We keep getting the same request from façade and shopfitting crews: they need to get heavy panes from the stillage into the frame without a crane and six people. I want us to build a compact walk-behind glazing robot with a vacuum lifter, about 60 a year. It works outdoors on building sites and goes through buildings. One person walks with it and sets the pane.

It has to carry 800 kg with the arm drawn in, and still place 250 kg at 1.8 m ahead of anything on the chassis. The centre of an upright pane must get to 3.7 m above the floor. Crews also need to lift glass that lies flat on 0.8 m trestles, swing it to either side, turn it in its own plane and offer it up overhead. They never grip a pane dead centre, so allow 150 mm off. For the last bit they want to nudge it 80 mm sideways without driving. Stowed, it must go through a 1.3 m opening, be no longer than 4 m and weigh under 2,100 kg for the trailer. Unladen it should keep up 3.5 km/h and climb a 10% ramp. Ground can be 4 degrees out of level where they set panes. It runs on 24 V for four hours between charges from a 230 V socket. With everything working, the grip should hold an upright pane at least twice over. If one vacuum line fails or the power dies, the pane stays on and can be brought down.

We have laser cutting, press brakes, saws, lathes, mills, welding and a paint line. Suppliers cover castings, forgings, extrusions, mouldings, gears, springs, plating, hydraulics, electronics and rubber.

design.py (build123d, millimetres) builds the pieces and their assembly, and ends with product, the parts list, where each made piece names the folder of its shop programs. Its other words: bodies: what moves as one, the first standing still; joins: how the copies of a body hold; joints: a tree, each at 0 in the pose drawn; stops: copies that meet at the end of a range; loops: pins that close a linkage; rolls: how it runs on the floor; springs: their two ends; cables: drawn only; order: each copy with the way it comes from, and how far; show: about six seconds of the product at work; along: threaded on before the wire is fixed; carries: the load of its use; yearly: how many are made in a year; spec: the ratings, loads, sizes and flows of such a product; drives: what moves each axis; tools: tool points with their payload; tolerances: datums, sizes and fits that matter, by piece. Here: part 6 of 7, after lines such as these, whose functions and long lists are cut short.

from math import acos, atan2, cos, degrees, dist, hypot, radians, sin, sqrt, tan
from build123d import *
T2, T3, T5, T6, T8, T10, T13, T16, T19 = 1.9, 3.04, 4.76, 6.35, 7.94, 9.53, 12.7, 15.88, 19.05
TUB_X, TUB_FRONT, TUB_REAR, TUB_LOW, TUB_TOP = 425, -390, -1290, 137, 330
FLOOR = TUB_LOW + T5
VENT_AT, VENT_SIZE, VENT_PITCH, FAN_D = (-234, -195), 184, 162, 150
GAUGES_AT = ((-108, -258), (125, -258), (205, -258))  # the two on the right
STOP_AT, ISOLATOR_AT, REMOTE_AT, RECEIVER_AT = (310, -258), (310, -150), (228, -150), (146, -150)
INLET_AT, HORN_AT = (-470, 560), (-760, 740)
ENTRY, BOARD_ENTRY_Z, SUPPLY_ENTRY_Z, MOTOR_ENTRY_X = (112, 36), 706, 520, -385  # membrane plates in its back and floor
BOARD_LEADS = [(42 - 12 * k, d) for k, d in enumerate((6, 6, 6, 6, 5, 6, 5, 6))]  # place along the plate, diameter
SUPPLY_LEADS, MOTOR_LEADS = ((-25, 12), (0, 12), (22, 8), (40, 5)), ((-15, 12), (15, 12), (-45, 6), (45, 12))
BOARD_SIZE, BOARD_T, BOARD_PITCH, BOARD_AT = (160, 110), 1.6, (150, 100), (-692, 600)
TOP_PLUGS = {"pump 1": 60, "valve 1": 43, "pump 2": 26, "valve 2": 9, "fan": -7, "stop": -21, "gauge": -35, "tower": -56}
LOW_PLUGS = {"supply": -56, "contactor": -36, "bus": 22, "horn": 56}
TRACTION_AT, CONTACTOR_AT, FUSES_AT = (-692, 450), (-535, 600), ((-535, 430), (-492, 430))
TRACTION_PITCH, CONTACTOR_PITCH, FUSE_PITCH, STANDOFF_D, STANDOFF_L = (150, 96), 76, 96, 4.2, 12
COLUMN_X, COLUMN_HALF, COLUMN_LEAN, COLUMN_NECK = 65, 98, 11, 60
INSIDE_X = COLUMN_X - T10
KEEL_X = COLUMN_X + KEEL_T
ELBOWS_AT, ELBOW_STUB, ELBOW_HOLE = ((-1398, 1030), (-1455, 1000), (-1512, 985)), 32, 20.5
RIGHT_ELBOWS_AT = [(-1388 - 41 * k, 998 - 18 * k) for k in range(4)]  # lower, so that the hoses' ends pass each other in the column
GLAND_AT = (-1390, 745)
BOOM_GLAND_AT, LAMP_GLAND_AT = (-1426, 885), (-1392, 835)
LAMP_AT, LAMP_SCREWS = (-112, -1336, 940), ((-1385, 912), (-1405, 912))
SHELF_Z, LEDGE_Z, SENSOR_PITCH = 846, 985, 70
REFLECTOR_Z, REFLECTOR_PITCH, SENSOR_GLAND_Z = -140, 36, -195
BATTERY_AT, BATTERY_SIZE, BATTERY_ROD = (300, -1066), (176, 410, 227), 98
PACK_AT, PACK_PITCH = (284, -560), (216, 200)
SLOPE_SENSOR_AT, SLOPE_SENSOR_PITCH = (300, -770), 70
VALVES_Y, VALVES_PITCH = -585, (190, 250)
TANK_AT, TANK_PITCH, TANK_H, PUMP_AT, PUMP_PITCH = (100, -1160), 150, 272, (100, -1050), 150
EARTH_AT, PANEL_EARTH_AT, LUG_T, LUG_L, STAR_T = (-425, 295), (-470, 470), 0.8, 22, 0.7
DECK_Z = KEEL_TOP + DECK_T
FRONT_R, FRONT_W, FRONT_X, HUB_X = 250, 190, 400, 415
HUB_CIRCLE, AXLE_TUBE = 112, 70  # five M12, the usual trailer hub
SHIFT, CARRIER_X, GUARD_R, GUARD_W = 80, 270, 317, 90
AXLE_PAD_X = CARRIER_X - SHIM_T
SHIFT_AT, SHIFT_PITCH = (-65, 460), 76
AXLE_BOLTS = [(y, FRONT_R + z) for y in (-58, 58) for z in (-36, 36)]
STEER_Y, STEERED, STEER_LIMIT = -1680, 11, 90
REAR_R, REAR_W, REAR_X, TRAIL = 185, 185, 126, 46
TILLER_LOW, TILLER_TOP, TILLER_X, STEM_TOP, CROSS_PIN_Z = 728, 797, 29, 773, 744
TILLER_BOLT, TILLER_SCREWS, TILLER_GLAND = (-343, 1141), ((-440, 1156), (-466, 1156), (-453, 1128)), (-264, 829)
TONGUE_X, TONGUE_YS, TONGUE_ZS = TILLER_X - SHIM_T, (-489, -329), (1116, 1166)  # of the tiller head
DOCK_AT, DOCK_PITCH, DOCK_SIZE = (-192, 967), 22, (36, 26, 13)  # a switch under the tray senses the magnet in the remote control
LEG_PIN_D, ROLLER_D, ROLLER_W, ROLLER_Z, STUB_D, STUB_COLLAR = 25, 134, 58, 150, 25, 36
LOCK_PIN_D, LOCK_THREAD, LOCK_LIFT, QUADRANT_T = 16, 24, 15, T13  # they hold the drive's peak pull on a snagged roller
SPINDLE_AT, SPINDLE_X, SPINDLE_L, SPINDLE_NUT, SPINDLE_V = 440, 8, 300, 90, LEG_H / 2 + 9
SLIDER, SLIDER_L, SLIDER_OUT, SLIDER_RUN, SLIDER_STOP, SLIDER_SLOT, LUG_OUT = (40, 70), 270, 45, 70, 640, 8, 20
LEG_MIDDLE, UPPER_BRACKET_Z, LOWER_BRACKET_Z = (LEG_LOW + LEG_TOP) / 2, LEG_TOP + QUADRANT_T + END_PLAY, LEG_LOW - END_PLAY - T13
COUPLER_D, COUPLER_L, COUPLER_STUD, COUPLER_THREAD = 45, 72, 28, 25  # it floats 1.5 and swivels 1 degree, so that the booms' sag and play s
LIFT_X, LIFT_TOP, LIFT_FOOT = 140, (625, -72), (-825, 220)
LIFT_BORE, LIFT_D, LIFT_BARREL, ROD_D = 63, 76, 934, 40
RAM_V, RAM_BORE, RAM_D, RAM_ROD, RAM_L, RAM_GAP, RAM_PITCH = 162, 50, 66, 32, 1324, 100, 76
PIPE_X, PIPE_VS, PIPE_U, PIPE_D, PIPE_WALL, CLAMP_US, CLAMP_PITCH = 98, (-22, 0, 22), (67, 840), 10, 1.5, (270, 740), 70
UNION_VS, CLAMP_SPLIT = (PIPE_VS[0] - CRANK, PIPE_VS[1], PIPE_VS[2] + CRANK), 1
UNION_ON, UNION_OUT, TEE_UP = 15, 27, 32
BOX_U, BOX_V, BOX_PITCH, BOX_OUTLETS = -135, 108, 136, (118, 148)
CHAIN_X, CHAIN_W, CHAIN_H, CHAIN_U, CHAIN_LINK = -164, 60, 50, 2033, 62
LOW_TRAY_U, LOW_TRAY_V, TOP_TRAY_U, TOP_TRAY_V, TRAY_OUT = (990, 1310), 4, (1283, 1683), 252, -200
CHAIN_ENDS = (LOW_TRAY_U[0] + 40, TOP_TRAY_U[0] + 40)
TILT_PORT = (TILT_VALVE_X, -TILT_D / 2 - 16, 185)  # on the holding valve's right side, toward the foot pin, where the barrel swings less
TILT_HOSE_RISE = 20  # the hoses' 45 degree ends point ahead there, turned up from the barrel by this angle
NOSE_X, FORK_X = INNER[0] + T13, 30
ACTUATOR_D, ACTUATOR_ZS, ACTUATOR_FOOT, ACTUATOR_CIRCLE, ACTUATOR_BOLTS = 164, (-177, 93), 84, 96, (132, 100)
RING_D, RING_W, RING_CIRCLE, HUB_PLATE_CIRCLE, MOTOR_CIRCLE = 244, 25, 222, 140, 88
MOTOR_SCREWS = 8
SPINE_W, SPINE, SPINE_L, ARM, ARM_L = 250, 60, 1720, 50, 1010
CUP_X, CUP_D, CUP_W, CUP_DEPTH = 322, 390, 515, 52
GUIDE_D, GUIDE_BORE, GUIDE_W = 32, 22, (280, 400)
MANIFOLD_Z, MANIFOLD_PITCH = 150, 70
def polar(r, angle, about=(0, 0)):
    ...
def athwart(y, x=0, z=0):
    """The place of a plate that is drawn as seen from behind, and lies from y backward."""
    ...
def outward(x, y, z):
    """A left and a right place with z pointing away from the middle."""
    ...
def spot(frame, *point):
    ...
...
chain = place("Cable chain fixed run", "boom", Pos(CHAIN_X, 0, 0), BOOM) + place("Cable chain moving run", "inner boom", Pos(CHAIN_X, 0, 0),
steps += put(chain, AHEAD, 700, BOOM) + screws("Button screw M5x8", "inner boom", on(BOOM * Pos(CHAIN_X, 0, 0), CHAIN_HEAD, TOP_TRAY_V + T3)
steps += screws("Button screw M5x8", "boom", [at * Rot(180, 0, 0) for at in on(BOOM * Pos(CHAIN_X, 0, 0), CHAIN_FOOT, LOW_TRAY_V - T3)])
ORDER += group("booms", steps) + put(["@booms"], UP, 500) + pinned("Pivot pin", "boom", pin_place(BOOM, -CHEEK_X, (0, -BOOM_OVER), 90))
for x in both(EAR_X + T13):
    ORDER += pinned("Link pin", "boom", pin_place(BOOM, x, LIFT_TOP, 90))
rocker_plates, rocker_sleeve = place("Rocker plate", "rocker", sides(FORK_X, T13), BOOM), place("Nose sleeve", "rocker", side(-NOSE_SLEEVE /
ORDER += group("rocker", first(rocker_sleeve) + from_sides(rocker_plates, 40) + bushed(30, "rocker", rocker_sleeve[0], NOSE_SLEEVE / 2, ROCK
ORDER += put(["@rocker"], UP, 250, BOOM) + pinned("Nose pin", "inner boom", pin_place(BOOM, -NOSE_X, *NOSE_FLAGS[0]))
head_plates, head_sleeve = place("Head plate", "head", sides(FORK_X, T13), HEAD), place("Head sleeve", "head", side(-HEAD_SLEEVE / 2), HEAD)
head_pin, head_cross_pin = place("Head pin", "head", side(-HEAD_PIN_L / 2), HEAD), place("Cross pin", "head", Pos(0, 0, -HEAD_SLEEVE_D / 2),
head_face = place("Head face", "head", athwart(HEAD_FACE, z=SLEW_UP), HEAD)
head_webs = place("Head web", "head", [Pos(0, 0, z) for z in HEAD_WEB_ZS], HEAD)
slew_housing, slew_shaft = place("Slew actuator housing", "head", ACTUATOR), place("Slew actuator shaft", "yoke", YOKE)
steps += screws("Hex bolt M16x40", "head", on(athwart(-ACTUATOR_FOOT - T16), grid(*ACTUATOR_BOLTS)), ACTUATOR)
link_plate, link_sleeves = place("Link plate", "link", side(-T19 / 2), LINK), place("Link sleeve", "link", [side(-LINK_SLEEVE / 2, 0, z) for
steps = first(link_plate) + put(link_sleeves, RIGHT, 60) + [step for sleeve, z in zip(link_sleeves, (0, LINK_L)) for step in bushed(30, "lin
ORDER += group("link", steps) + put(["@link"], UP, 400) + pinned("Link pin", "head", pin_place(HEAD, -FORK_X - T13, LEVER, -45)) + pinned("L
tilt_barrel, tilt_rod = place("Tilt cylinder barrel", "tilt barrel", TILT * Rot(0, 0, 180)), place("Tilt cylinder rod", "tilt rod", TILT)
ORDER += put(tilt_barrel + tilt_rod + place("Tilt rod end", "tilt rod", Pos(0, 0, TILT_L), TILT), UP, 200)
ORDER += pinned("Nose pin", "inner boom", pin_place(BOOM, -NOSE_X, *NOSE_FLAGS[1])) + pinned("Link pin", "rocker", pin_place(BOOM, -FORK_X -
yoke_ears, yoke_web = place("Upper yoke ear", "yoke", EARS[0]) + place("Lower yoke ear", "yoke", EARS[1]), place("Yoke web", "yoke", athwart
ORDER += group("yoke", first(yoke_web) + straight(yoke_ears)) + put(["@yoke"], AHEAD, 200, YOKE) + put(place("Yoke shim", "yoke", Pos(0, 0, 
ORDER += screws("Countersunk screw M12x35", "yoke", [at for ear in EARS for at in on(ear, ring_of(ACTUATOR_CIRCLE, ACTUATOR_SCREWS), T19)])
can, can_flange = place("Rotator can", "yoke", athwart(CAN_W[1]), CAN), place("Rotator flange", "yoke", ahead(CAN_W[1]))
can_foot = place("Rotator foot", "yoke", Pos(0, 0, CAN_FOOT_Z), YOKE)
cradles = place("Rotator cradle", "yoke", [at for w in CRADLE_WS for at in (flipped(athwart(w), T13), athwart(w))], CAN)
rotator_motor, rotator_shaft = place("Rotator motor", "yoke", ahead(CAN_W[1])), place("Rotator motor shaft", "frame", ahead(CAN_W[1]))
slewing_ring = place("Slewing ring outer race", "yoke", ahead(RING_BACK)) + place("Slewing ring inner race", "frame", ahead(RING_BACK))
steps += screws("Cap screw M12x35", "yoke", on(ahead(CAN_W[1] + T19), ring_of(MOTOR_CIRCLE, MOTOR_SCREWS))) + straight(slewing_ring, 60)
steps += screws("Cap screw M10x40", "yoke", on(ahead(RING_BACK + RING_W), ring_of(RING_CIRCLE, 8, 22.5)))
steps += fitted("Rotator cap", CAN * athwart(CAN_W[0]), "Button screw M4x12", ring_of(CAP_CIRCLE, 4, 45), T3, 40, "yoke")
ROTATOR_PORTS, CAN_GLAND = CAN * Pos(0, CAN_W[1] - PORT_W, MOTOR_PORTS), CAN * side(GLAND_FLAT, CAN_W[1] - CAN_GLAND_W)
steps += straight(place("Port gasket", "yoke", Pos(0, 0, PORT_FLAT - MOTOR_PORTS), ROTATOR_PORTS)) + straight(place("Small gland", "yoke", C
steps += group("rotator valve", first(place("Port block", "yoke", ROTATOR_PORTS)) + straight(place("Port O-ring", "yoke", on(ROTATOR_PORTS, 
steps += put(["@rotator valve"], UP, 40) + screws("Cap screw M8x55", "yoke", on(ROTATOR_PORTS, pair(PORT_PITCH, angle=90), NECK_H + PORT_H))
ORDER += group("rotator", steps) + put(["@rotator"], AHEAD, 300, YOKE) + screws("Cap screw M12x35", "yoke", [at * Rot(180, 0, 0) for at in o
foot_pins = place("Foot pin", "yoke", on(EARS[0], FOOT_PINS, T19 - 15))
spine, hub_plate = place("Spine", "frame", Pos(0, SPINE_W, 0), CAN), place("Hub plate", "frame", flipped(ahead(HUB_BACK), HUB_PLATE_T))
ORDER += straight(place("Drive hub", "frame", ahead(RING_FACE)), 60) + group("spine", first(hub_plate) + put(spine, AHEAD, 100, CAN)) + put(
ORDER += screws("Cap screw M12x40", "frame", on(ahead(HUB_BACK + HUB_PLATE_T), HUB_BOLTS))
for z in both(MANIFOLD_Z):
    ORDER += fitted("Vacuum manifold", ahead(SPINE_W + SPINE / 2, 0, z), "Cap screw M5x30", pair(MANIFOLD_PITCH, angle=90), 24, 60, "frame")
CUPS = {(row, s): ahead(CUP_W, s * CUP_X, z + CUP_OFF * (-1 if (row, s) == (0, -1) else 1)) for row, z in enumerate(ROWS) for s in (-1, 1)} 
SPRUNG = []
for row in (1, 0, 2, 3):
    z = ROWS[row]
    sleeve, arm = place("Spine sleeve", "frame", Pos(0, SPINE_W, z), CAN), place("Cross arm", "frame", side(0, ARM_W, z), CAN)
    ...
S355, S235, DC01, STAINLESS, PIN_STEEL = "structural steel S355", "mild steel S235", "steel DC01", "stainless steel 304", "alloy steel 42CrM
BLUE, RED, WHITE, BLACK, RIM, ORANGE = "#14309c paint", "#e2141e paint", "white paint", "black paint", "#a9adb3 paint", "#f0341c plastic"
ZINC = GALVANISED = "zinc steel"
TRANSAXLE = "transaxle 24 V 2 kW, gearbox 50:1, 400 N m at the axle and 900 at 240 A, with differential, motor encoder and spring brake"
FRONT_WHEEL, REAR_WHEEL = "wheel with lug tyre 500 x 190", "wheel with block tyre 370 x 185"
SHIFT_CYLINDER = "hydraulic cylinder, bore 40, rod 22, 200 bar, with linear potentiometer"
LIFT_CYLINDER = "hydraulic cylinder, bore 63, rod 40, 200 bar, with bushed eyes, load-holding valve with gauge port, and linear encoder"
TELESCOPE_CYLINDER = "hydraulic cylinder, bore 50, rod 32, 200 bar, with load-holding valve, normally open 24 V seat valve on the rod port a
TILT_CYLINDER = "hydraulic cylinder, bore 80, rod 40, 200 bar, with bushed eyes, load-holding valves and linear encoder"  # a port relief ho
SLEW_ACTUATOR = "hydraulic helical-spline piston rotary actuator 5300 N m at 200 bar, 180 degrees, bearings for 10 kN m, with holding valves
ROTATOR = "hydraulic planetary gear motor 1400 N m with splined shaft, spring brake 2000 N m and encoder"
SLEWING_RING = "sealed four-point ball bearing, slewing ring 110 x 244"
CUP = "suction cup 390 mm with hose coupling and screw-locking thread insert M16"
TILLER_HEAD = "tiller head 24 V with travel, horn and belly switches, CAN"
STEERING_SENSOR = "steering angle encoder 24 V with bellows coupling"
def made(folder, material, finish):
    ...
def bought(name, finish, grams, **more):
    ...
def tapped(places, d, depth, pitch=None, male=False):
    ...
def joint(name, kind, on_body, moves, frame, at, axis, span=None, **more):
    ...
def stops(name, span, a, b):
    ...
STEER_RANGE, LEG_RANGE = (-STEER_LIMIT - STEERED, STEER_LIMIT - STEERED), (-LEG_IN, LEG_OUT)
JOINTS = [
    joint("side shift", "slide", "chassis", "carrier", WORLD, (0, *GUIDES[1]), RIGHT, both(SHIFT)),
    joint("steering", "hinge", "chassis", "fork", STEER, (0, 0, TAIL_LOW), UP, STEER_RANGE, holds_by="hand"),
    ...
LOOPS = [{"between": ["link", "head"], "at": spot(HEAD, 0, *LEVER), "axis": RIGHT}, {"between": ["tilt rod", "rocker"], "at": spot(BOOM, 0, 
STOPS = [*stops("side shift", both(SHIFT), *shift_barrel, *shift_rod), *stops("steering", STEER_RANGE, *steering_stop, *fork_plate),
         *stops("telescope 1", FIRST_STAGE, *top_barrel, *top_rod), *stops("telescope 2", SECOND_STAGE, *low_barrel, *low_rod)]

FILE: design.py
for k, (hand, s) in enumerate(zip(HANDS, (-1, 1))):
    JOINTS += [
        joint(f"{hand} wheel", "hinge", "carrier", f"{hand} wheel", WORLD, (s * FRONT_X, 0, FRONT_R), RIGHT),
        joint(f"{hand} rear wheel", "hinge", "fork", f"{hand} rear wheel", STEER, (s * REAR_X, -TRAIL, REAR_R), RIGHT),
        joint(f"{hand} lift cylinder swing", "hinge", "chassis", f"{hand} lift barrel", WORLD, (s * LIFT_X, *LIFT_FOOT), RIGHT),
        joint(f"{hand} lift cylinder stroke", "slide", f"{hand} lift barrel", f"{hand} lift rod", LIFT, (s * LIFT_X, 0, LIFT_BARREL), UP, LIFT_TRAVEL),
        joint(f"{hand} lock", "slide", "chassis", f"{hand} lock", where(plungers[k]), (0, 0, 0), UP, (0, LOCK_LIFT)),
        joint(f"{hand} stabiliser", "hinge", "chassis", f"{hand} stabiliser", LEGS[k], (0, 0, LEG_MIDDLE), (0, 0, s), LEG_RANGE,
              after={f"{hand} lock": LOCK_LIFT}, holds_by=[plungers[k], quadrants[k]]),
        joint(f"{hand} spindle", "screw", f"{hand} stabiliser", f"{hand} spindle", where(f"Spindle nut-{k + 1}"), (0, 0, SPINDLE_NUT - 8), UP, (0, 360 * SLIDER_RUN / PITCH[12]), pitch=PITCH[12]),
        joint(f"{hand} slider", "slide", f"{hand} stabiliser", f"{hand} slider", LEG_TUBES[k], (0, 0, SLIDER_STOP), UP, (0, SLIDER_RUN)),
        joint(f"{hand} roller", "hinge", f"{hand} slider", f"{hand} roller", where(f"Roller-{k + 1}"), (0, 0, ROLLER_W / 2), UP),
    ]
    LOOPS += [{"between": [f"{hand} lift rod", "boom"], "at": (s * LIFT_X, *LIFT_PIN), "axis": RIGHT},
              {"between": [f"{hand} spindle", f"{hand} slider"], "at": spot(where(f"Leg spindle-{k + 1}"), 0, 0, -T10 / 2), "axis": heading(LEG_TUBES[k], UP)}]
    STOPS += stops(f"{hand} slider", (0, SLIDER_RUN), slider_stops[k], sliders[k])
    STOPS += stops(f"{hand} stabiliser", LEG_RANGE, leg_stops[k], quadrants[k]) + stops(f"{hand} lock", (0, LOCK_LIFT), f"Lock plunger body-{k + 1}", plungers[k])

SPRINGS = []
for body, cup, guide, cup_stem, spring, washer in SPRUNG:
    JOINTS += [joint(body, "slide", "frame", body, cup, (0, 0, sum(GUIDE_W) / 2 - CUP_W), UP, (-CUP_GIVE, 0))]
    STOPS += stops(body, [-CUP_GIVE], cup_stem, guide) + stops(body, [0], washer, guide)
    SPRINGS += [{"copy": spring, "from": ["frame", spot(cup, 0, 0, GUIDE_W[1] - CUP_W)], "to": [body, spot(cup, 0, 0, -CUP_DEPTH)]}]

def through(body, frame, *points):
    return [(body, Vector(spot(frame, *p))) for p in points]


def cable(d, finish, way, start=None, end=None, straight_ends=False):
    """A cable or hose along its way, leaving toward start and arriving toward end; with straight ends, it keeps those headings to its second and last but one point."""
    chords = [b - a for (_, a), (_, b) in zip(way, way[1:])]
    turns = [a.normalized() * b.length + b.normalized() * a.length for a, b in zip(chords, chords[1:])]
    headings = [Vector(start or chords[0]), *turns, Vector(end or chords[-1])]
    if straight_ends:
        headings[1], headings[-2] = headings[0], headings[-1]
    return {"d": d, "finish": finish, "through": [[body, [round(v, 1) for v in p], [round(v, 3) + 0.0 for v in h.normalized()]] for (body, p), h in zip(way, headings)]}


def inside(d, finish, *points, start=None, end=None):
    return cable(d, finish, through("chassis", WORLD, *points), start, end)


SLEEVED, VACUUM, TEAL, PLUS, MINUS, LEAD_GREY = "black rubber", "#1e86c8 plastic", "#0e6a70 plastic", "red plastic", "black plastic", "grey plastic"
ALONG_BOOM, DOWN_BOOM = heading(BOOM, AHEAD), heading(BOOM, BACK)
STUB_X = COLUMN_X - ELBOW_STUB
CABLES = []

# With no supply, the hand pump behind the hatch sets the pane down. Its selector feeds the lift cylinders' rod sides or the line that draws the telescopes in,
# each of which opens its holding valves, or the pressure line, for the hand levers on the head's valve block
for y in (-585, -525):
    CABLES += [inside(18, SLEEVED, (PACK_AT[0] - 66, y, 450), (130, y, 458), (42, y, 466), start=LEFT, end=LEFT)]
for s in (-1, 1):
    lift_valve, load_sensor = LIFT * Pos(s * LIFT_X, LIFT_D / 2 + 18, 200), where(f"Load sensor-{(s > 0) + 1}")
    CABLES += [cable(5, LEAD_GREY, through("chassis", WORLD, (s * 42, -645, 470), (s * 118, -640, 462), (s * 142, -632, 405)) + through(f"{HANDS[s > 0]} lift barrel", load_sensor, (0, 0, 58)), (s, 0, 0), heading(load_sensor, DOWN))]
    on_barrel = lambda x, *zs: through(f"{HANDS[s > 0]} lift barrel", lift_valve, *[(s * (x - LIFT_X), 0, z) for z in zs])
    for x, y in LIFT_OUTLETS:  # straight for a hose end at each port, and a free arch between that takes up the cylinder's swing
        y, z = VALVES_Y + y, DECK_Z + OUTLET_ZS[1]
        r = (y - spot(lift_valve, 0, 0, 140)[1]) / 2
        arch = [(s * x, *polar(r, angle, (y - r, z + 44))) for angle in (0, 45, 90, 135)]
        way = through("chassis", WORLD, (s * x, y, z), *arch[:3]) + through(f"{HANDS[s > 0]} lift barrel", WORLD, arch[3]) + on_barrel(x, 134, 0)
        CABLES += [cable(14, SLEEVED, way, UP, heading(LIFT, DOWN), straight_ends=True)]
    CABLES += [cable(5, LEAD_GREY, through("chassis", WORLD, (s * 42, -700, 490), (s * 110, -700, 505), (s * 160, -735, 530)) + on_barrel(160, 60, 0), (s, 0, 0), heading(LIFT, DOWN))]
for y, z in ((-668, 458), (-650, 446)):  # from the hand pump's selector to the emergency ports
    CABLES += [inside(10, SLEEVED, (PACK_AT[0] + HAND_PUMP[0] - 30, y, z), (170, y, z + 3), (42, y, z), start=LEFT, end=LEFT)]
for d, finish, x in ((10, SLEEVED, -30), (10, SLEEVED, 30), (5, LEAD_GREY, 0)):
    CABLES += [inside(d, finish, (x, -435, 441), (x, -385, 433), (x, -220, 392), (x, -110, 385), (x, SHIFT_AT[0], SHIFT_AT[1] - 25), start=AHEAD, end=UP)]
for k in range(5):
    s, n = (-1, 1)[k // 3], k % 3
    y, z = (ELBOWS_AT, RIGHT_ELBOWS_AT)[k // 3][n]
    rise = 568 - 24 * n
    CABLES += [inside(14, SLEEVED, (s * 16, -735, 493 - 20 * n), (s * 16, -1000, rise), (s * 16, -1240, rise), (s * 14, column_y(rise + 110, 40 - 40 * n), rise + 110), (-s * 12, y + 14 - 14 * s, z - 56), (s * STUB_X, y, z), start=BACK, end=(s, 0, 0))]
HOSE_U = (PIPE_U[0] - UNION_OUT, PIPE_U[1] + UNION_OUT)
LOOPS_LEFT = (((-116, -1536, 1192), (-110, -1578, 1360)), ((-114, -1628, 1222), (-108, -1600, 1420)), ((-102, -1580, 1096), (-116, -1722, 1215), (-108, -1600, 1470)))
LOOPS_RIGHT = (((114, -1548, 1205), (108, -1590, 1374)), ((128, -1622, 1216), (112, -1612, 1430)))
for elbows, x, loops, ends_v in ((ELBOWS[:3], -PIPE_X, LOOPS_LEFT, UNION_VS), (ELBOWS[3:5], PIPE_X, LOOPS_RIGHT, PIPE_VS[::2])):
    for elbow, loop, v in zip(elbows, loops, ends_v):
        way = through("chassis", elbow, (0, 30, 38)) + through("chassis", WORLD, *loop[:-1]) + through("boom", WORLD, loop[-1]) + through("boom", BOOM, (x, HOSE_U[0], v))
        if x > 0 < v:
            CABLES += [cable(26, SLEEVED, way + through("boom", BOOM, (x + 8, 150, 70), (x - 4, 215, 160), (22, 262, 204)), heading(elbow, AHEAD))]
        else:
            CABLES += [cable(32, SLEEVED, way, heading(elbow, AHEAD), ALONG_BOOM)]
CABLES += [cable(26, SLEEVED, through("boom", BOOM, (-PIPE_X, PIPE_U[0] - 6, UNION_VS[2] + TEE_UP), (-PIPE_X - 2, 92, 140), (-88, 160, 215), (-54, 240, 228), (-22, 280, 203)), heading(BOOM, UP))]


def in_chain(x, up=0):
    """From the boom through the cable chain, to where it leaves on the nose."""
    low, top = LOW_TRAY_V + CHAIN_H / 2 + up, TOP_TRAY_V - CHAIN_H / 2 - up
    x, r, bend = CHAIN_X + x, (top - low) / 2, (CHAIN_U + 2, (low + top) / 2)
    return through("boom", BOOM, *[(x, CHAIN_ENDS[0] + u, low) for u in (0, 40, 280)]) + through(
        "inner boom", BOOM, (x, CHAIN_U - 60, low), *[(x, *polar(r + 4 * (a % 90 > 0), a, bend)) for a in range(-90, 91, 45)], (x, CHAIN_U - 60, top), (x, CHAIN_ENDS[1] + 40, top), (x, CHAIN_ENDS[1] - 10, top))


def to_low_ram(x, n):
    """A loop that rolls with the middle boom's stroke, and ends on the lower telescope cylinder's valve."""
    return through("boom", BOOM, (x, 1150, -22)) + through("middle boom", BOOM, (x, 1400, -30), (x - 8, 1490, -125), (x - 40, 1400, -220), (20 - 16 * n, 1050, -216), (12 - 13 * n, 887, -203))


CABLES += [
    cable(12, SLEEVED, through("boom", BOOM, (PIPE_X, HOSE_U[1], PIPE_VS[0])) + to_low_ram(122, 0), ALONG_BOOM, DOWN_BOOM),
    cable(12, SLEEVED, through("boom", BOOM, (-PIPE_X, HOSE_U[1], UNION_VS[2]), (-86, 915, 62), (-45, 955, 100), (0, 975, 113), (55, 1000, 96), (100, 1065, 30)) + to_low_ram(108, 1), ALONG_BOOM, DOWN_BOOM)]
for v, up in zip(UNION_VS, (-7, 7)):
    CABLES += [cable(12, SLEEVED, through("boom", BOOM, (-PIPE_X, HOSE_U[1], v), (-124, 940, 4 + 2 * up)) + in_chain(13, up), ALONG_BOOM, DOWN_BOOM)]
head_port = lambda *p: through("inner boom", BOOM * outward(NOSE_X, *HEAD_VALVES_AT)[1], p)
CABLES += [
    cable(30, SLEEVED, in_chain(13)[-1:] + through("inner boom", BOOM, (-142, 1185, 260), (-124, 1132, 350), (-96, 1178, 438), (-30, 1270, 468), (60, 1345, 440), (92, 1410, 375)) + head_port(-70, 30, 26), DOWN_BOOM),
    cable(20, SLEEVED, head_port(70, 30, 28) + through("inner boom", BOOM, (94, 1537, 393), (75, 1452, 430)) + through("tilt barrel", TILT, TILT_PORT), heading(BOOM, UP), heading(TILT, (-1, *polar(1, TILT_HOSE_RISE - 90))))]
SLEW_PORT = lambda angle, z: (*polar(ACTUATOR_D / 2, angle), z)  # at the back, where the yoke does not sweep
TO_SLEW = through("inner boom", BOOM, (40, 2190, -300), (-70, 2290, -310)) + through("head", ACTUATOR, (-120, -130, -190), (-100, -100, -130), SLEW_PORT(225, -120))
VALVE_PORT_Z = NECK_H + PORT_H / 2
TO_ROTATOR = through("inner boom", BOOM, (70, 2210, -270), (85, 2370, -190)) + through("head", ACTUATOR, (125, -100, -90)) + through("yoke", CAN, (172, -10, -80), (178, 70, 50)) + through("yoke", ROTATOR_PORTS, (112, 0, VALVE_PORT_Z))
for n, head_end in enumerate((TO_SLEW, TO_ROTATOR)):
    x = 100 + 22 * n
    way = head_port(100, 24 * n - 12, 32) + through("inner boom", BOOM, (x, 1780, 262 + 12 * n), (x, 1990, 180), (x, 2090, -20), (x - 15, 2100, -200)) + head_end
    CABLES += [cable(20, SLEEVED, way, ALONG_BOOM, heading(CAN, LEFT) if n else None)]
for s in (-1, 1):  # the rotator's pair leaves its sleeve for the valve's two ports
    CABLES += [cable(10, SLEEVED, through("yoke", ROTATOR_PORTS, (112, 5 * s, VALVE_PORT_Z), (44, 12 * s, VALVE_PORT_Z)), heading(CAN, LEFT), heading(CAN, LEFT))]

# Vacuum: each of two circuits runs from its pump through water trap, tank and valve, up the column, through the junction box and the chain to a distributor and four cups.
# Unpowered, a valve stands open from its tank to its cups, so that the reserve makes up their leakage; the tank's check valve shuts off the stopped pump.
# Its coil, fed only while the two release keys are held or no pane is on, shuts the tank and vents the cups through the silencer.
BOX = BOOM * Pos(0, BOX_U, BOX_V)
for n, s in enumerate((-1, 1)):
    x = s * TANK_AT[0]
    CABLES += [inside(10, VACUUM, (x + 38, PUMP_AT[1] - 16, DECK_Z + 140), (x + 32, TANK_AT[1] + 53, DECK_Z + 140), start=BACK)]
    CABLES += [inside(12, VACUUM, (x, TANK_AT[1] + 58, DECK_Z + 287), (x - s * 30, -1050, 700), (s * 24, -1075, 650), (s * 16, -1150, 615), (s * 16, -1250, 612), (s * 30, -1345, 720),
                      (-32, -1440 - 40 * n, 880 - 30 * n), (STUB_X, *RIGHT_ELBOWS_AT[2 + n]), start=AHEAD, end=RIGHT)]
    on_boom = through("boom", BOOM, (-44 + 13 * n, BOX_U + 56, BOX_V + 18 - 4 * n), (-52, 60, 104 - 14 * n), (-54, 170, 102 - 14 * n), (-54, 400, 100 - 14 * n), (-58, 625, 120 - 14 * n), (-100, 800, 96 - 14 * n), (-165, 950, 46 - 14 * n))
    on_nose = through("inner boom", BOOM, (-150, 1170, 226 + 14 * n), (-70, 1040, 255 + 14 * n), (50, 1040, 255 + 14 * n), (84, 1180, 218 + 14 * n), (76, 1400, 214 + 14 * n), (76, 1700, 214 + 14 * n), (76, 2150, 150 + 14 * n), (84, 2380, 60 + 14 * n))
    on_head = through("head", ACTUATOR, (120, -110, 20 - 30 * n)) + through("yoke", CAN, (175 + 14 * n, -10, -170), (185 + 14 * n, 20, -450), (170 + 14 * n, 100, -560))  # slack for half a turn each way
    on_head += through("frame", CAN, (150 + 14 * n, 180, -450), (130, 255, -300 + 30 * n), (70, 365, -240 + 200 * n), (10, 365, s * MANIFOLD_Z - 50), (0, SPINE_W + SPINE / 2 + 24, s * MANIFOLD_Z))
    CABLES += [cable(12, VACUUM, on_boom + in_chain(-14, 7 - 14 * n) + on_nose + on_head, ALONG_BOOM, heading(CAN, BACK))]
CUP_HOSES = {  # the circuit, and the way from its distributor as (x, z) in front of the arms
    (0, -1): (1, (70, 480), (130, 625)), (0, 1): (-1, (125, 300), (235, 580)), (1, -1): (-1, (20, 250), (40, 520), (190, 490)), (1, 1): (1,),
    (2, -1): (1, (115, -400), (230, -680), (480, -640), (530, -420)), (2, 1): (-1,), (3, -1): (-1, (70, -520), (130, -760)), (3, 1): (1, (95, -500), (130, -780))}
for (row, s), (circuit, *way) in CUP_HOSES.items():
    cup, up = CUPS[row, s], 1 if row < 2 else -1
    port, start = spot(CAN.inverse() * cup, *CUP_PORT, 0), circuit * MANIFOLD_Z + 14 * up
    last = Vector(s * way[-1][0], 0, way[-1][1]) if way else Vector(s * 36, 0, start)
    near = (last - Vector(port[0], 0, port[2])).normalized() * 65 + Vector(port[0], 382, port[2])
    points = [(s * 36, SPINE_W + SPINE / 2 + 12, start), (s * 104, 335, start + up * (70 if way else 25)), *[(s * x, 368, z) for x, z in way], tuple(near)]
    CABLES += [cable(12, SLEEVED if (row, s) in ((0, 1), (1, -1)) else VACUUM, through("frame", CAN, *points) + through(f"{HANDS[s > 0]} cup {row + 1}", cup, (*CUP_PORT, -72)), heading(CAN, (s, 0, 0)), heading(cup, UP))]

# Supply, all 24 V from two 12 V 135 Ah batteries in series, through the 250 A fuse on the plus post and the isolator:
#   drive rail, behind the contactor, on 35 mm2: the traction controller (105 A, 240 at the peak: transaxle motor, its brake and encoder) or the power pack (160 A);
#   the controls let only one of the two run at a time;
#   control rail, 7 A, ahead of the contactor, through the first 15 A fuse: the control board. It has a fuse for each vacuum circuit (pump, valve and switch), one for
#   the signal tower and its sounder, one for the horn, and one for the fan, the charge gauge and the contactor's coil. The hood's stop button and the receiver's
#   stop relay lie in series with that coil, so that either stop cuts all drives and leaves the vacuum on;
#   bus rail, 5 A, ahead of the contactor, through the second 15 A fuse, so that a chafed harness leaves the vacuum and its alarm alive;
#   charger, 25 A, from its fused and earthed 230 V inlet to the batteries, through the 40 A fuse on the plus post.
# A CAN and bus supply harness links the board with the traction controller and the valve block (power pack relay, lift and side shift encoders, load sensors,
# leg switches, slope sensor), and runs on to the remote control's socket and receiver, the tiller head (with the dock switch), the steering sensor, the boom's junction box (telescope
# encoders and seat valves) and the head's valve block (tilt, slew and rotator encoders). The remote control works all seven hydraulic axes and the vacuum.
# With no supply at all, the tanks stay open to the cups, the gauges sound on their own cells, and the hand pump sets the pane down.
POST_Z = FLOOR + BATTERY_SIZE[2] + 16
post = lambda s, k: (s * BATTERY_AT[0], BATTERY_AT[1] + POSTS[k][1], POST_Z)
stud = lambda k: spot(in_cabinet(TRACTION_AT), 30 * k - 45, -34, 58)
under_hood = lambda at, x=0: spot(SLOPE, at[0] + x, at[1], T2 - 46)
terminal = lambda name, aside=0: spot(in_cabinet(BOARD_AT, STANDOFF_L - T2), {**TOP_PLUGS, **LOW_PLUGS}[name] + aside, (1 if name in TOP_PLUGS else -1) * BOARD_SIZE[1] / 2, 5)
MAIN_FUSE, CHARGE_FUSE = [spot(PLUS_POST, 0, y, 36) for y in TERMINAL_FUSES[::-1]]
(FUSE_OUT, FUSE_IN), (BUS_FUSE_OUT, BUS_FUSE_IN) = [[spot(in_cabinet(at), 0, y, 34) for y in both(28)] for at in FUSES_AT]
out_through = lambda entry, lead: [spot(entry, lead[0], 0, z) for z in (8, -10)]
MAIN_IN, MAIN_OUT = [spot(in_cabinet(CONTACTOR_AT), x, 0, 90) for x in (-13, 13)]
SPLICE, BUS_SPLICE, EARTH, INLET_EARTH = (0, -1335, 660), (-350, -585, 516), "#7aa626 plastic", (TUB_X + T2 - 46, INLET_AT[0] + 14, INLET_AT[1] - 10)
CABLES += [
    inside(12, MINUS, post(-1, 0), (-260, -1200, 400), (-190, -1120, 385), (-140, -1075, 300), (-70, -1060, 280), (70, -1060, 280), (140, -1075, 300), (190, -1120, 385), (260, -1200, 400), post(1, 0)),
    inside(12, PLUS, MAIN_FUSE, (310, -1000, 540), (320, -1095, 710), under_hood(ISOLATOR_AT, 12), start=UP, end=heading(SLOPE, UP)),
    inside(12, PLUS, under_hood(ISOLATOR_AT, -12), (290, -1120, 740), (260, -900, 720), (190, -765, 715), (0, -660, 680), (-170, -530, 600), *out_through(SUPPLY_ENTRY, SUPPLY_LEADS[0])[::-1], (-360, -510, 522), (-402, -514, 556), MAIN_IN, start=heading(SLOPE, DOWN)),
    inside(6, PLUS, MAIN_IN, (-408, -502, 560), (-385, -505, 490), FUSE_IN),
    inside(6, PLUS, FUSE_IN, (-362, -513, 462), BUS_FUSE_IN),
    inside(6, PLUS, BUS_FUSE_OUT, (-372, -510, 410), (-380, -560, 470), BUS_SPLICE),
    inside(6, MINUS, stud(3), (-388, -720, 460), (-385, -640, 505), BUS_SPLICE),
    inside(12, PLUS, MAIN_OUT, (-400, -580, 520), (-396, -612, 440), stud(0)),
    inside(12, PLUS, MAIN_OUT, (-402, -546, 556), (-360, -536, 522), *out_through(SUPPLY_ENTRY, SUPPLY_LEADS[1]), (-180, -550, 580), (0, -555, 610), (120, -560, 590), (PACK_AT[0] - 110, -560, 580), end=RIGHT),
    inside(12, MINUS, post(-1, 1), (-320, -850, 395), (-350, -815, 315), (-380, -765, 296), *out_through(MOTOR_ENTRY, MOTOR_LEADS[3])[::-1], (-382, -737, 395), stud(3)),
    inside(12, MINUS, post(-1, 1), (-270, -850, 420), (-215, -740, 540), (-135, -690, 565), (0, -685, 580), (135, -680, 575), (195, -640, 605), (PACK_AT[0] - 54, -590, 620)),
    inside(8, PLUS, (-195, -715, 190), (-240, -775, 260), (-270, -900, 440), (-200, -960, 570), (0, -975, 600), (225, -960, 515), CHARGE_FUSE, start=BACK),
    inside(8, MINUS, (-225, -715, 190), (-270, -780, 260), (-285, -835, 385), post(-1, 1), start=BACK),
    inside(10, LEAD_GREY, (-150, -465, 185), (-140, -430, 210), (-115, -470, 270), (-70, -540, 310), (70, -540, 310), (140, -480, 340), (190, -415, 400), (250, -425, 510), (320, -462, 556), (TUB_X + T2 - 46, *INLET_AT), start=AHEAD, end=RIGHT),
    inside(4, EARTH, INLET_EARTH, (356, -440, 525), (385, -428, 420), spot(EARTHS[0], 0, LUG_L, 3.3), start=LEFT, end=DOWN),
    inside(4, EARTH, INLET_EARTH, (358, -456, 530), (385, -466, 515), (414, -470, 512), spot(EARTHS[1], 0, LUG_L, 3.3), start=LEFT, end=DOWN),
    inside(6, PLUS, FUSE_OUT, (-356, -575, 420), (-340, -600, 480), (-330, -626, 522), terminal("supply", -2.5), end=UP),
    inside(6, MINUS, stud(3), (-378, -715, 470), (-350, -660, 515), terminal("supply", 2.5), end=UP),
    inside(5, LEAD_GREY, terminal("contactor"), (-330, -630, 528), (-345, -590, 560), spot(in_cabinet(CONTACTOR_AT), 24, 0, 45), start=DOWN, end=AHEAD),
    inside(6, LEAD_GREY, terminal("bus", 4), (-335, -712, 522), (-372, -704, 505), spot(in_cabinet(TRACTION_AT), 0, 28, 62), start=DOWN, end=RIGHT),
    inside(8, LEAD_GREY, terminal("bus", -4), (-335, -680, 522), BUS_SPLICE, (-332, -560, 520), *out_through(SUPPLY_ENTRY, SUPPLY_LEADS[2]), (-180, -530, 500), (-42, -500, 480), start=DOWN, end=RIGHT),
    inside(5, LEAD_GREY, terminal("horn"), (-328, -730, 526), (-346, -680, 532), (-342, -600, 530), (-324, -577, 521), *out_through(SUPPLY_ENTRY, SUPPLY_LEADS[3]), (-200, -580, 640), (-60, -660, 715), (150, -735, 725),
           (TUB_X + T2 - 46, *HORN_AT), start=DOWN, end=RIGHT),
    inside(5, LEAD_GREY, (*SLOPE_SENSOR_AT, FLOOR + 30), (285, -760, 300), (215, -720, 470), (140, -645, 490), (42, -630, 482), start=UP, end=LEFT),
    inside(5, LEAD_GREY, (42, -465, 480), (130, -470, 500), (190, -490, 550), (PACK_AT[0] - 85, -535, 565), start=RIGHT, end=BACK),
    inside(6, LEAD_GREY, (0, -735, 500), (0, -800, 540), (40, -790, 640), (190, -790, 700), (245, -900, 735), (240, -1100, 770), under_hood(REMOTE_AT), start=BACK, end=heading(SLOPE, UP)),
    inside(6, LEAD_GREY, under_hood(REMOTE_AT, -12), (185, -1155, 808), under_hood(RECEIVER_AT, 12), start=heading(SLOPE, DOWN), end=heading(SLOPE, UP)),
    inside(6, LEAD_GREY, under_hood(STOP_AT, -12), (270, -1245, 770), (170, -1180, 785), under_hood(RECEIVER_AT, -12), start=heading(SLOPE, DOWN), end=heading(SLOPE, UP)),
    inside(10, LEAD_GREY, (0, -735, 482), (0, -1000, 590), (0, -1240, 590), SPLICE, start=BACK),
]

for s, way, switch in zip((-1, 1), SWITCH_WAYS, PLACES["Leg switch"]):
    CABLES += [inside(5, LEAD_GREY, spot(switch, 0, 0, 30), (s * 452, -350, 362), (s * 385, -352, 380), *[spot(way, 0, 0, z) for z in (10, -12)], (s * 320, -418, 410), (s * 170, -425, 455), (s * 42, -445, 455), start=UP, end=(-s, 0, 0))]
MOTOR_ENDS = ([stud(1), (-382, -677, 395)], [stud(2), (-382, -707, 395)], [spot(in_cabinet(TRACTION_AT), -20, 28, 62), (-392, -660, 440)])
for n, (lead, finish, start) in enumerate(zip(MOTOR_LEADS, (PLUS, MINUS, LEAD_GREY), MOTOR_ENDS), 1):  # the transaxle's motor, brake and encoder, with slack for the side shift
    way = [*start, *out_through(MOTOR_ENTRY, lead), (-378, TRACTION_AT[0] - lead[0] + 45, 298 - 13 * n), (-345, -520, 275 - 13 * n), (-290, -445, 283 - 13 * n), (-150, -490, 290 - 13 * n), (-70, -550, 285 - 13 * n), (0, -490, 305 - 5 * n), (15 * n - 30, -395, 318), (15 * n - 30, -250, 335)]
    CABLES += [cable(lead[1], finish, through("chassis", WORLD, *way) + through("carrier", WORLD, (15 * n - 30, -60, 340), (25 * n - 60, 85, 350), (25 * n - 60, 135, 300)), end=DOWN)]
BOARD_WAYS = {
    "pump 1": ((-230, -900, 640), (-185, -1010, 520), (-TANK_AT[0] - 62, PUMP_AT[1], DECK_Z + 42)),
    "valve 1": ((-230, -900, 760), (-170, -1080, 770), (-TANK_AT[0] - 15, TANK_AT[1] - 6, DECK_Z + 318)),
    "pump 2": ((-230, -900, 670), (-200, -985, 615), (-100, -1004, 570), (0, -1008, 510), (TANK_AT[0] - 62, PUMP_AT[1], DECK_Z + 42)),
    "valve 2": ((-230, -900, 780), (-205, -1020, 790), (-80, -1070, 790), (40, -1120, 770), (TANK_AT[0] - 15, TANK_AT[1] - 6, DECK_Z + 318)),
    "fan": ((-270, -900, 790), (-270, -1060, 830), spot(VENT, -30, VENT_PITCH / 2 + 8, -15)),
    "stop": ((-240, -900, 800), (-210, -1030, 815), (-60, -1080, 820), (200, -1105, 790), (290, -1220, 770), under_hood(STOP_AT)),
    "gauge": ((-250, -900, 770), (-210, -1100, 790), (-150, -1235, 775), under_hood(GAUGES_AT[0])),
    "tower": ((-220, -880, 720), (-200, -1000, 735), (-90, -1035, 745), (0, -1085, 700), (0, -1160, 655), (0, -1270, 652), (-20, -1345, 730), (-24, -1378, 810), (-INSIDE_X, *LAMP_GLAND_AT))}
for n, ((plug, way), lead) in enumerate(zip(BOARD_WAYS.items(), BOARD_LEADS)):
    y = BOARD_AT[0] - lead[0]
    CABLES += [inside(lead[1], LEAD_GREY, terminal(plug), (-328, (y + terminal(plug)[1]) / 2, BOARD_ENTRY_Z - 18), *out_through(BOARD_ENTRY, lead), (-255, y - 40, BOARD_ENTRY_Z + 6 * n), *way, start=UP)]
for s, at in zip((-1, 1), GAUGES_AT[1:]):
    CABLES += [inside(6, VACUUM, (s * TANK_AT[0] + 18, TANK_AT[1], DECK_Z + 287), (s * TANK_AT[0] + 70, -1200, 730), (at[0] - 10, -1250, 765), under_hood(at), start=RIGHT, end=heading(SLOPE, UP))]
CABLES += [
    cable(14, SLEEVED, through("chassis", WORLD, (-COLUMN_X - 27, *GLAND_AT), (-142, -1455, 740), (-112, -1620, 736), (-98, -1820, 737)) + through("fork", STEER, (-108, -280, 750), (-106, -306, 802), (-TILLER_X - T6 - 27, *TILLER_GLAND)), LEFT, heading(STEER, RIGHT)),
    cable(10, LEAD_GREY, through("fork", STEER, (-TILLER_X, *TILLER_GLAND), (10, -272, 885), (0, -312, 1058), (0, -343, 1116)), heading(STEER, RIGHT), UP),
    cable(6, MINUS, through("fork", DOCK, (0, -DOCK_SIZE[1] / 2, -6))
          + through("fork", STEER, (38, -196, 900), (78, -228, 850), (84, -256, 831), (TILLER_X + T6 + 27, *TILLER_GLAND), (TILLER_X, *TILLER_GLAND), (14, -274, 848), (20, -282, 900), (16, -314, 1058), (14, -343, 1116)), DOWN, UP),
    inside(10, LEAD_GREY, SPLICE, (0, -1370, 712), (-INSIDE_X, *GLAND_AT), end=LEFT),
    inside(5, MINUS, (0, STEER_Y, SHELF_Z + T6 + 112), (0, -1665, 1004), *[spot(COLUMN, 0, ahead - COLUMN_HALF, SENSOR_GLAND_Z) for ahead in (-45, -20, 8, 25)], (0, -1490, 960), (0, -1420, 830), SPLICE, start=UP),
    inside(5, MINUS, (*LAMP_AT[:2], LAMP_AT[2] - 14), (-114, -1345, 880), (-112, -1378, 842), (-COLUMN_X - 19, *LAMP_GLAND_AT), start=DOWN, end=RIGHT),
    inside(10, LEAD_GREY, SPLICE, (0, -1404, 815), (18, -1422, 873), (INSIDE_X, *BOOM_GLAND_AT), end=RIGHT),
    cable(10, MINUS, through("chassis", WORLD, (COLUMN_X + 27, *BOOM_GLAND_AT), (134, -1456, 890), (134, -1504, 935)) + through("chassis", ELBOWS[6], (0, 46, 54)), RIGHT),
    cable(28, SLEEVED, through("chassis", ELBOWS[6], (0, 30, 38)) + through("chassis", WORLD, (103, -1570, 1086), (152, -1682, 1190)) + through("boom", BOX, (BOX_OUTLETS[1], -40, -10)), heading(ELBOWS[6], AHEAD), UP),
    cable(14, TEAL, through("chassis", ELBOWS[5], (0, 30, 38)) + through("chassis", WORLD, (97, -1540, 1092), (106, -1664, 1200)) + through("boom", BOX, (BOX_OUTLETS[0], -40, -10)), heading(ELBOWS[5], AHEAD), UP),
    cable(5, MINUS, through("boom", BOOM, (10, BOX_U + 56, BOX_V + 24), (46, 0, 160), (30, 100, 206), (0, 167, 205)), ALONG_BOOM, ALONG_BOOM),
    cable(6, MINUS, through("boom", BOOM, (40, BOX_U + 56, BOX_V + 18), (58, 40, 108), (60, 150, 104), (96, 200, 90), (104, 215, 30), *[(PIPE_X, u + v, 0) for u in CLAMP_US for v in (-18, 18)]) + to_low_ram(132, 2), ALONG_BOOM, DOWN_BOOM),
    cable(8, MINUS, through("boom", BOOM, (-20, BOX_U + 56, BOX_V + 22), (-48, 60, 118), (-54, 170, 116), (-54, 400, 114), (-58, 625, 134), (-96, 800, 110), (-156, 950, 56)) + in_chain(-1, 7)
          + through("inner boom", BOOM, (-148, 1170, 256), (-70, 1050, 286), (50, 1050, 286), (92, 1180, 268)) + head_port(-100, -8, 28), ALONG_BOOM, ALONG_BOOM),
    cable(5, MINUS, head_port(30, 30, 14) + through("inner boom", BOOM, (78, 1515, 375), (62, 1462, 412)) + through("tilt barrel", BOOM, (24, 1430, 402)), heading(BOOM, UP)),
    cable(6, MINUS, head_port(100, 16, 14) + through("inner boom", BOOM, (84, 1780, 280), (86, 1985, 190), (88, 2075, -20), (70, 2085, -200), (24, 2190, -282), (-76, 2280, -290))
          + through("head", ACTUATOR, (-126, -134, -160), (-96, -96, -100), SLEW_PORT(225, -95)), ALONG_BOOM),
    cable(6, MINUS, through("head", ACTUATOR, SLEW_PORT(315, -95), (106, -112, -74), (150, -124, 0)) + through("yoke", CAN, (160, -62, -88)) + through("yoke", CAN_GLAND, (-6, -14, 52), (0, 0, 19)), None, heading(CAN, LEFT)),
    cable(6, MINUS, through("yoke", CAN_GLAND, (0, 0, -6), (0, 0, 54 - GLAND_FLAT))),
]

product = {
    "name": "Walk-behind glazing robot 800 kg with vacuum lifter",
    "yearly": 60,
    "pieces": {
        "Tub": made("tub", S355, BLUE),
        "Tub wall": made("tub_wall", S355, BLUE),
        "Keel": made("keel", S355, BLUE),
        "Keel web": made("keel_web", S355, BLUE),
        "Lift lug": made("lift_lug", S355, BLUE),
        "Lift boss": made("lift_boss", S355, BLUE),
        "Left column side": made("left_column_side", S355, BLUE),
        "Right column side": made("right_column_side", S355, BLUE),
        "Column front": made("column_front", S355, BLUE),
        "Column back": made("column_back", S355, BLUE),
        "Tail top": made("tail_top", S355, BLUE),
        "Tail bottom": made("tail_bottom", S355, BLUE),
        "Tail end": made("tail_end", S355, BLUE),
        "Lashing eye": made("lashing_eye", S355, BLUE),
        "Headstock": made("headstock", S355, BLUE),
        "Steering stop": made("steering_stop", S355, BLUE),
        "Pivot sleeve": made("pivot_sleeve", S355, BLUE),
        "Guide sleeve": made("guide_sleeve", S355, BLUE),
        "Ballast pin": made("ballast_pin", S355, BLUE),
        "Ballast spacer": made("ballast_spacer", S355, BLUE),
        "Sensor shelf": made("sensor_shelf", S355, BLUE),
        "Shelf gusset": made("shelf_gusset", S355, BLUE),
        "Ledge": made("ledge", S355, BLUE),
        "Panel tab": made("panel_tab", S355, BLUE),
        "Valve deck": made("valve_deck", S355, BLUE),
        "Vacuum deck": made("vacuum_deck", S355, BLUE),
        "Nose bar": made("nose_bar", S355, BLUE),
        "Battery frame": made("battery_frame", S355, BLUE),
        "Upper leg bracket": made("upper_leg_bracket", S355, BLUE),
        "Lower leg bracket": made("lower_leg_bracket", S355, BLUE),
        "Leg doubler": made("leg_doubler", S355, BLUE),
        "Column crown": made("column_crown", DC01, BLUE),
        "Column cover": made("column_cover", DC01, BLUE),
        "Cabinet": made("cabinet", DC01, BLUE),
        "Cabinet roof": made("cabinet_roof", DC01, BLUE),
        "Cabinet floor": made("cabinet_floor", DC01, BLUE),
        "Nose cover": made("nose_cover", DC01, BLUE),
        "Rear hood": made("rear_hood", DC01, BLUE),
        "Front hood": made("front_hood", DC01, BLUE),
        "Left panel": made("left_panel", DC01, BLUE),
        "Right panel": made("right_panel", DC01, BLUE),
        "Left rear panel": made("left_rear_panel", DC01, BLUE),
        "Right rear panel": made("right_rear_panel", DC01, BLUE),
        "Front panel": made("front_panel", DC01, BLUE),
        "Ridge bracket": made("ridge_bracket", DC01, ZINC),
        "Battery clamp": made("battery_clamp", S235, ZINC),
        "Door": made("door", DC01, WHITE),
        "Door gasket": made("door_gasket", "foam", "black rubber"),
        "Type plate": made("type_plate", "copper", "copper"),
        "Vent frame": made("vent_frame", STAINLESS, "stainless steel"),
        "Vent grille": made("vent_grille", DC01, BLACK),
        "Lamp bracket": made("lamp_bracket", STAINLESS, "stainless steel"),
        "Ballast plate": made("ballast_plate", S235, RED),
        "Ballast collar": made("ballast_collar", S235, "blackened steel"),
        "Carrier plate": made("carrier_plate", S355, RED),
        "Carrier beam": made("carrier_beam", S355, RED),
        "Axle shim": made("axle_shim", STAINLESS, "stainless steel"),
        "Mudguard": made("mudguard", DC01, RED),
        "Guide bar": made("guide_bar", PIN_STEEL, "chrome"),
        "Bar cap": made("bar_cap", S235, ZINC),
        "Fork plate": made("fork_plate", S355, RED),
        "Fork web": made("fork_web", S355, RED),
        "Rear axle": made("rear_axle", S355, RED),
        "Stem": made("stem", S355, RED),
        "Axle cap": made("axle_cap", S235, "blackened steel"),
        "Tiller hub": made("tiller_hub", S355, BLUE),
        "Tiller side": made("tiller_side", S355, BLUE),
        "Tiller spine": made("tiller_spine", DC01, RED),
        "Tiller front": made("tiller_front", DC01, BLUE),
        "Tiller shim": made("tiller_shim", STAINLESS, "stainless steel"),
        "Remote tray": made("remote_tray", STAINLESS, "stainless steel"),
        "Left tray foot": made("left_tray_foot", STAINLESS, "stainless steel"),
        "Right tray foot": made("right_tray_foot", STAINLESS, "stainless steel"),
        "Leg hub": made("leg_hub", S355, RED),
        "Leg quadrant": made("leg_quadrant", S355, RED),
        "Leg tube": made("leg_tube", S355, RED),
        "Leg slider": made("leg_slider", S355, RED),
        "Spindle lug": made("spindle_lug", S355, RED),
        "Leg end": made("leg_end", S355, RED),
        "Roller stub": made("roller_stub", S355, RED),
        "Roller": made("roller", "PA6", "white plastic"),
        "Pivot pin": made("pivot_pin", PIN_STEEL, "chrome"),
        "Nose pin": made("nose_pin", PIN_STEEL, "chrome"),
        "Head pin": made("head_pin", PIN_STEEL, "chrome"),
        "Link pin": made("link_pin", PIN_STEEL, "chrome"),
        "Leg pin": made("leg_pin", PIN_STEEL, "chrome"),
        "Pin flag": made("pin_flag", S235, ZINC),
        "Outer boom half": made("outer_half", S355, BLUE),
        "Middle boom half": made("middle_half", S355, RED),
        "Inner boom half": made("inner_half", S355, RED),
        "Tail wear pad": made("tail_pad", "PA6", "black plastic"),
        "Mouth wear pad": made("mouth_pad", "PA6", "black plastic"),
        "Pad shim": made("pad_shim", STAINLESS, "stainless steel"),
        "Boom key": made("boom_key", S355, RED),
        "Key shoe": made("key_shoe", "phosphor bronze", "bronze"),
        "Shoe shim": made("shoe_shim", STAINLESS, "stainless steel"),
        "Tail frame": made("tail_frame", S355, BLUE),
        "Cheek": made("cheek", S355, BLUE),
        "Ear bracket": made("ear_bracket", S355, BLUE),
        "Lift ear": made("lift_ear", S355, BLUE),
        "Outer collar": made("outer_collar", S355, BLUE),
        "Ram saddle": made("ram_saddle", S355, BLUE),
        "Clamp pad": made("clamp_pad", S355, BLUE),
        "Tray pad": made("tray_pad", S355, BLUE),
        "Boom cap": made("boom_cap", DC01, BLUE),
        "Box stand": made("box_stand", DC01, BLUE),
        "Oil pipe": made("oil_pipe", S235, ZINC),
        "Cranked oil pipe": made("cranked_pipe", S235, ZINC),
        "Chain tray": made("chain_tray", STAINLESS, "stainless steel"),
        "Chain guide": made("chain_guide", STAINLESS, "stainless steel"),
        "Chain rest": made("chain_rest", S355, RED),
        "Middle collar": made("middle_collar", S355, RED),
        "Collar gusset": made("collar_gusset", S355, RED),
        "Fork gusset": made("fork_gusset", S355, RED),
        "Nose plate": made("nose_plate", S355, RED),
        "Nose boss": made("nose_boss", S355, RED),
        "Neck web": made("neck_web", S355, RED),
        "Thrust plate": made("thrust_plate", S355, RED),
        "Nose sleeve": made("nose_sleeve", S355, ZINC),
        "Head sleeve": made("head_sleeve", S355, ZINC),
        "Link sleeve": made("link_sleeve", S355, ZINC),
        "Rocker plate": made("rocker_plate", S355, ZINC),
        "Link plate": made("link_plate", S355, ZINC),
        "Head plate": made("head_plate", S355, ZINC),
        "Head web": made("head_web", S355, ZINC),
        "Head face": made("head_face", S355, ZINC),
        "Yoke web": made("yoke_web", S355, ZINC),
        "Yoke shim": made("yoke_shim", STAINLESS, "stainless steel"),
        "Upper yoke ear": made("upper_ear", S355, ZINC),
        "Lower yoke ear": made("lower_ear", S355, ZINC),
        "Rotator foot": made("can_foot", S355, RED),
        "Rotator cradle": made("can_cradle", S355, RED),
        "Rotator can": made("can", S355, RED),
        "Rotator flange": made("can_flange", S355, RED),
        "Rotator cap": made("can_cap", DC01, ZINC),
        "Port gasket": made("port_gasket", "foam", "black rubber"),
        "Hub plate": made("hub_plate", S355, GALVANISED),
        "Drive hub": made("drive_hub", "steel C45", ZINC),
        "Spine": made("spine", S355, GALVANISED),
        "Spine sleeve": made("spine_sleeve", S355, GALVANISED),
        "Cross arm": made("cross_arm", S355, GALVANISED),
        "Cup sleeve": made("cup_sleeve", S355, GALVANISED),
        "Stem guide": made("stem_guide", S355, GALVANISED),
        "Cup stem": made("cup_stem", PIN_STEEL, ZINC),
        "Cup spring": made("cup_spring", STAINLESS, "stainless steel"),
        "Control board": made("control_board", "FR4", "green plastic"),
        "Transaxle": bought(TRANSAXLE, "dark grey paint", 43000, material="aluminium", threads=tapped([end for y, z in AXLE_BOLTS for end in outward(AXLE_PAD_X, y, z - FRONT_R)], 12, 20)),
        "Transaxle hub": bought(TRANSAXLE, "blackened steel", 3500, material="steel", threads=tapped(on(WORLD, ring_of(HUB_CIRCLE, 5)), 12, 16)),
        "Front tyre": bought(FRONT_WHEEL, "black rubber", 9000, material="rubber"),
        "Front rim": bought(FRONT_WHEEL, RIM, 6000, material="steel"),
        "Rear tyre": bought(REAR_WHEEL, "black rubber", 3500, material="rubber"),
        "Rear rim": bought(REAR_WHEEL, RIM, 3000, material="steel"),
        "Wheel bearing inner ring": bought("BEARING 6205-2RS", "steel", 45, material="steel"),
        "Wheel bearing outer ring": bought("BEARING 6205-2RS", "steel", 85, material="steel"),
        "Inboard bearing inner ring": bought("ball bearing 6207-2RS", "steel", 110, material="steel"),
        "Inboard bearing outer ring": bought("ball bearing 6207-2RS", "steel", 180, material="steel"),
        "Steering bearing cone": bought("tapered roller bearing 32008 X", "steel", 180, material="steel"),
        "Steering bearing cup": bought("tapered roller bearing 32008 X", "steel", 100, material="steel"),
        "Lower steering bearing cone": bought("tapered roller bearing 32012 X", "steel", 400, material="steel"),
        "Lower steering bearing cup": bought("tapered roller bearing 32012 X", "steel", 190, material="steel"),
        "Stem seal": bought("lip seal 70 x 95 x 10", "black rubber", 45, material="rubber NBR"),
        "Bearing shield": bought("Nilos ring 32008 XAV", ZINC, 7, material="steel"),
        "Stem lock nut": bought("self-locking shaft nut M40 x 1.5", ZINC, 85, material="steel", threads=tapped([Pos(0, 0, 9)], 40, 9, 1.5)),
        "Cross pin": bought("coiled spring pin ISO 8748 10 x 60", "blackened steel", 27, material="spring steel"),
        "Leg stop pin": bought("coiled spring pin ISO 8748 10 x 24", "blackened steel", 11, material="spring steel"),
        "Foot pin": bought("coiled spring pin ISO 8748 12 x 30", "blackened steel", 20, material="spring steel"),
        "Arm pin": bought("clevis pin ISO 2341 B 8 x 75", ZINC, 32, material="steel"),
        "Holder pin": bought("clevis pin ISO 2341 B 8 x 65", ZINC, 28, material="steel"),
        "R-clip": bought("spring R-clip, wire 1.8, for 8 mm pins", ZINC, 2, material="spring steel", flexible=True),
        "Bush 30": bought("graphite-plugged flanged bronze bush ISO 4379 30 x 38 x 25", "bronze", 110, material="phosphor bronze"),
        "Bush 40": bought("graphite-plugged flanged bronze bush ISO 4379 40 x 48 x 40", "bronze", 230, material="phosphor bronze"),
        "Shift cylinder barrel": bought(SHIFT_CYLINDER, RED, 2400, material="steel"),
        "Shift cylinder rod": bought(SHIFT_CYLINDER, "chrome", 1300, material="steel", threads=tapped([Pos(0, 0, CARRIER_X - KEEL_X)], 12, 24)),
        "Lift cylinder barrel": bought(LIFT_CYLINDER, RED, 14000, material="steel", threads=tapped([LOAD_PORT], 14, 14, 1.5)),
        "Lift cylinder rod": bought(LIFT_CYLINDER, "chrome", 9200, material="steel"),
        "Lift rod end": bought(LIFT_CYLINDER, RED, 1300, material="steel"),
        "Load sensor": bought("pressure transducer 250 bar, 24 V, 4 to 20 mA, M14 x 1.5, IP67", "stainless steel", 90, material="stainless steel", threads=tapped([WORLD], 14, 12, 1.5, True)),
        "Telescope cylinder barrel": bought(TELESCOPE_CYLINDER, RED, 16500, material="steel", threads=tapped(on(WORLD, pair(RAM_PITCH)), 12, 30)),
        "Telescope cylinder rod": bought(TELESCOPE_CYLINDER, "chrome", 7400, material="steel", threads=tapped([Pos(0, 0, ROD_END)], 20, COUPLER_STUD + 4)),
        "Rod coupler": bought("self-aligning rod coupler M20, 35 kN, float 1.5 mm and 1 degree, with thread lock", "blackened steel", 700, material="steel",
                              threads=tapped([WORLD], 20, COUPLER_STUD, male=True) + tapped([Pos(0, 0, COUPLER_L)], 20, COUPLER_THREAD)),
        "Tilt cylinder barrel": bought(TILT_CYLINDER, RED, 16000, material="steel"),
        "Tilt cylinder rod": bought(TILT_CYLINDER, "chrome", 7200, material="steel"),
        "Tilt rod end": bought(TILT_CYLINDER, RED, 1300, material="steel"),
        "Slew actuator housing": bought(SLEW_ACTUATOR, RED, 24000, material="steel", threads=tapped(on(athwart(-ACTUATOR_FOOT), grid(*ACTUATOR_BOLTS)), 16, 28)),
        "Slew actuator shaft": bought(SLEW_ACTUATOR, "blackened steel", 16000, material="steel", threads=tapped(SHAFT_THREADS, 12, 24)),
        "Rotator motor": bought(ROTATOR, BLACK, 17000, material="steel", threads=tapped(on(WORLD, ring_of(MOTOR_CIRCLE, MOTOR_SCREWS)), 12, 22) + tapped(on(PORT_FACE, pair(PORT_PITCH, angle=90)), 8, 16)),
        "Rotator motor shaft": bought(ROTATOR, "steel", 1000, material="steel"),
        "Slewing ring outer race": bought(SLEWING_RING, "blackened steel", 3400, material="steel"),
        "Slewing ring inner race": bought(SLEWING_RING, "steel", 3000, material="steel", threads=tapped(on(WORLD, HUB_BOLTS, RING_FACE - RING_BACK), 12, 22.5)),
        "Port block": bought("double load-holding valve G3/8, flanged to the motor", RED, 1300, material="steel"),
        "Port O-ring": {"bought": "ORING 10x2", "material": "rubber NBR"},
        "Suction cup plate": bought(CUP, "#9c9ea4 paint", 2600, material="aluminium", threads=tapped([Pos(0, 0, -CUP_DEPTH) * Rot(180, 0, 0)], 16, 26)),
        "Suction cup seal": bought(CUP, "black rubber", 1700, material="rubber EPDM"),
        "Vacuum manifold": bought("vacuum distributor G1/4, four ways", "aluminium", 200, material="aluminium"),
        "Tiller head": bought(TILLER_HEAD, "#2c2c2e plastic", 2400, material="PA6-GF30", threads=tapped(outward(TONGUE_X, *TILLER_BOLT), 12, 22) + tapped([end for at in TILLER_SCREWS for end in outward(TONGUE_X, *at)], 8, 16)),
        "Belly switch": bought(TILLER_HEAD, ORANGE, 120, material="PA6"),
        "Thumb switch": bought(TILLER_HEAD, ORANGE, 50, material="PA6"),
        "Tiller key": bought(TILLER_HEAD, "light grey plastic", 15, material="PA6"),
        "Horn key": bought(TILLER_HEAD, ORANGE, 15, material="PA6"),
        "Steering sensor": bought(STEERING_SENSOR, "aluminium", 600, material="aluminium"),
        "Sensor coupling": bought(STEERING_SENSOR, "stainless steel", 200, material="stainless steel", threads=tapped([Pos(0, 0, STEM_TOP - SHELF_Z - T6)], 8, 8, male=True)),
        "Door spacer": bought("spacer washer 6.4 x 15 x 4", ZINC, 4, material="steel"),
        "Bubble level": bought("self-adhesive circular level 40", "white plastic", 20, material="acrylic"),
        "Reflector": bought("amber reflector 64 x 22", "#c8641e plastic", 10, material="acrylic"),
        "Hose elbow": bought("bulkhead elbow fitting M20", ZINC, 170, material="steel", threads=tapped([WORLD], 20, ELBOW_STUB, 1.5, True)),
        "Bulkhead nut": bought("bulkhead lock nut M20 x 1.5", ZINC, 15, material="steel", threads=tapped([Pos(0, 0, 6)], 20, 6, 1.5)),
        "Small gland": bought("cable gland M12", "nickel", 15, material="brass", threads=tapped([WORLD], 12, 6, 1.5, True)),
        "Mains inlet": bought("mains inlet 230 V with earth pin, 6.3 A fuse and sprung lid, IP44", "black plastic", 90, material="PA6"),
        "Horn": bought("panel horn 24 V 24 W, IP65", "black plastic", 200, material="PA6"),
        "Cable gland": bought("cable gland M20", "nickel", 45, material="brass", threads=tapped([WORLD], 20, 6, 1.5, True)),
        "Keel grommet": bought("self-adhesive rubber edge grommet 130", "black rubber", 25, material="rubber EPDM"),
        "Web grommet": bought("self-adhesive rubber edge grommet 70", "black rubber", 10, material="rubber EPDM"),
        "Board lead entry": bought("membrane cable entry plate 112 x 36 for eight control leads, IP65", "black rubber", 30, material="rubber EPDM"),
        "Supply lead entry": bought("membrane cable entry plate 112 x 36 for four supply leads, IP65", "black rubber", 30, material="rubber EPDM"),
        "Motor lead entry": bought("membrane cable entry plate 112 x 36 for four motor leads, IP65", "black rubber", 30, material="rubber EPDM"),
        "Column grommet": bought("self-adhesive rubber edge grommet 76 x 190", "black rubber", 22, material="rubber EPDM"),
        "Notch grommet": bought("self-adhesive rubber edge grommet strip, 100 long", "black rubber", 6, material="rubber EPDM"),
        "Lead grommet": bought("self-adhesive rubber edge grommet 12", "black rubber", 1, material="rubber EPDM"),
        "Earth lug": bought("ring cable lug M6, 2.5 mm2", "nickel", 2, material="copper"),
        "Earth lock washer": bought("serrated lock washer DIN 6798 A M6", ZINC, 0.4, material="spring steel"),
        "Earth stud": {"bought": "STUD M6x10"},
        "Earth nut": {"bought": "ISO4032 M6"},
        "Pipe clamp": bought("DIN 3015 clamp body for three 10 mm pipes", "light grey plastic", 40, material="PP"),
        "Pipe clamp cap": bought("DIN 3015 clamp cap for three 10 mm pipes", "light grey plastic", 30, material="PP"),
        "Pipe union": bought("cutting-ring union ISO 8434-1 L10", ZINC, 65, material="steel"),
        "Pipe tee": bought("cutting-ring tee ISO 8434-1 L10", ZINC, 110, material="steel"),
        "Head valve block": bought("proportional valve block 24 V 20 W, three sections with hand levers, CAN", "aluminium", 3200, material="aluminium"),
        "Junction box": bought("junction box IP65 with boom angle sensor, two vacuum bulkheads and conduit elbows", "light grey paint", 1100, material="aluminium"),
        "Cable tie": bought("cable tie 9 x 300, UV-proof", "black plastic", 4, material="PA6"),
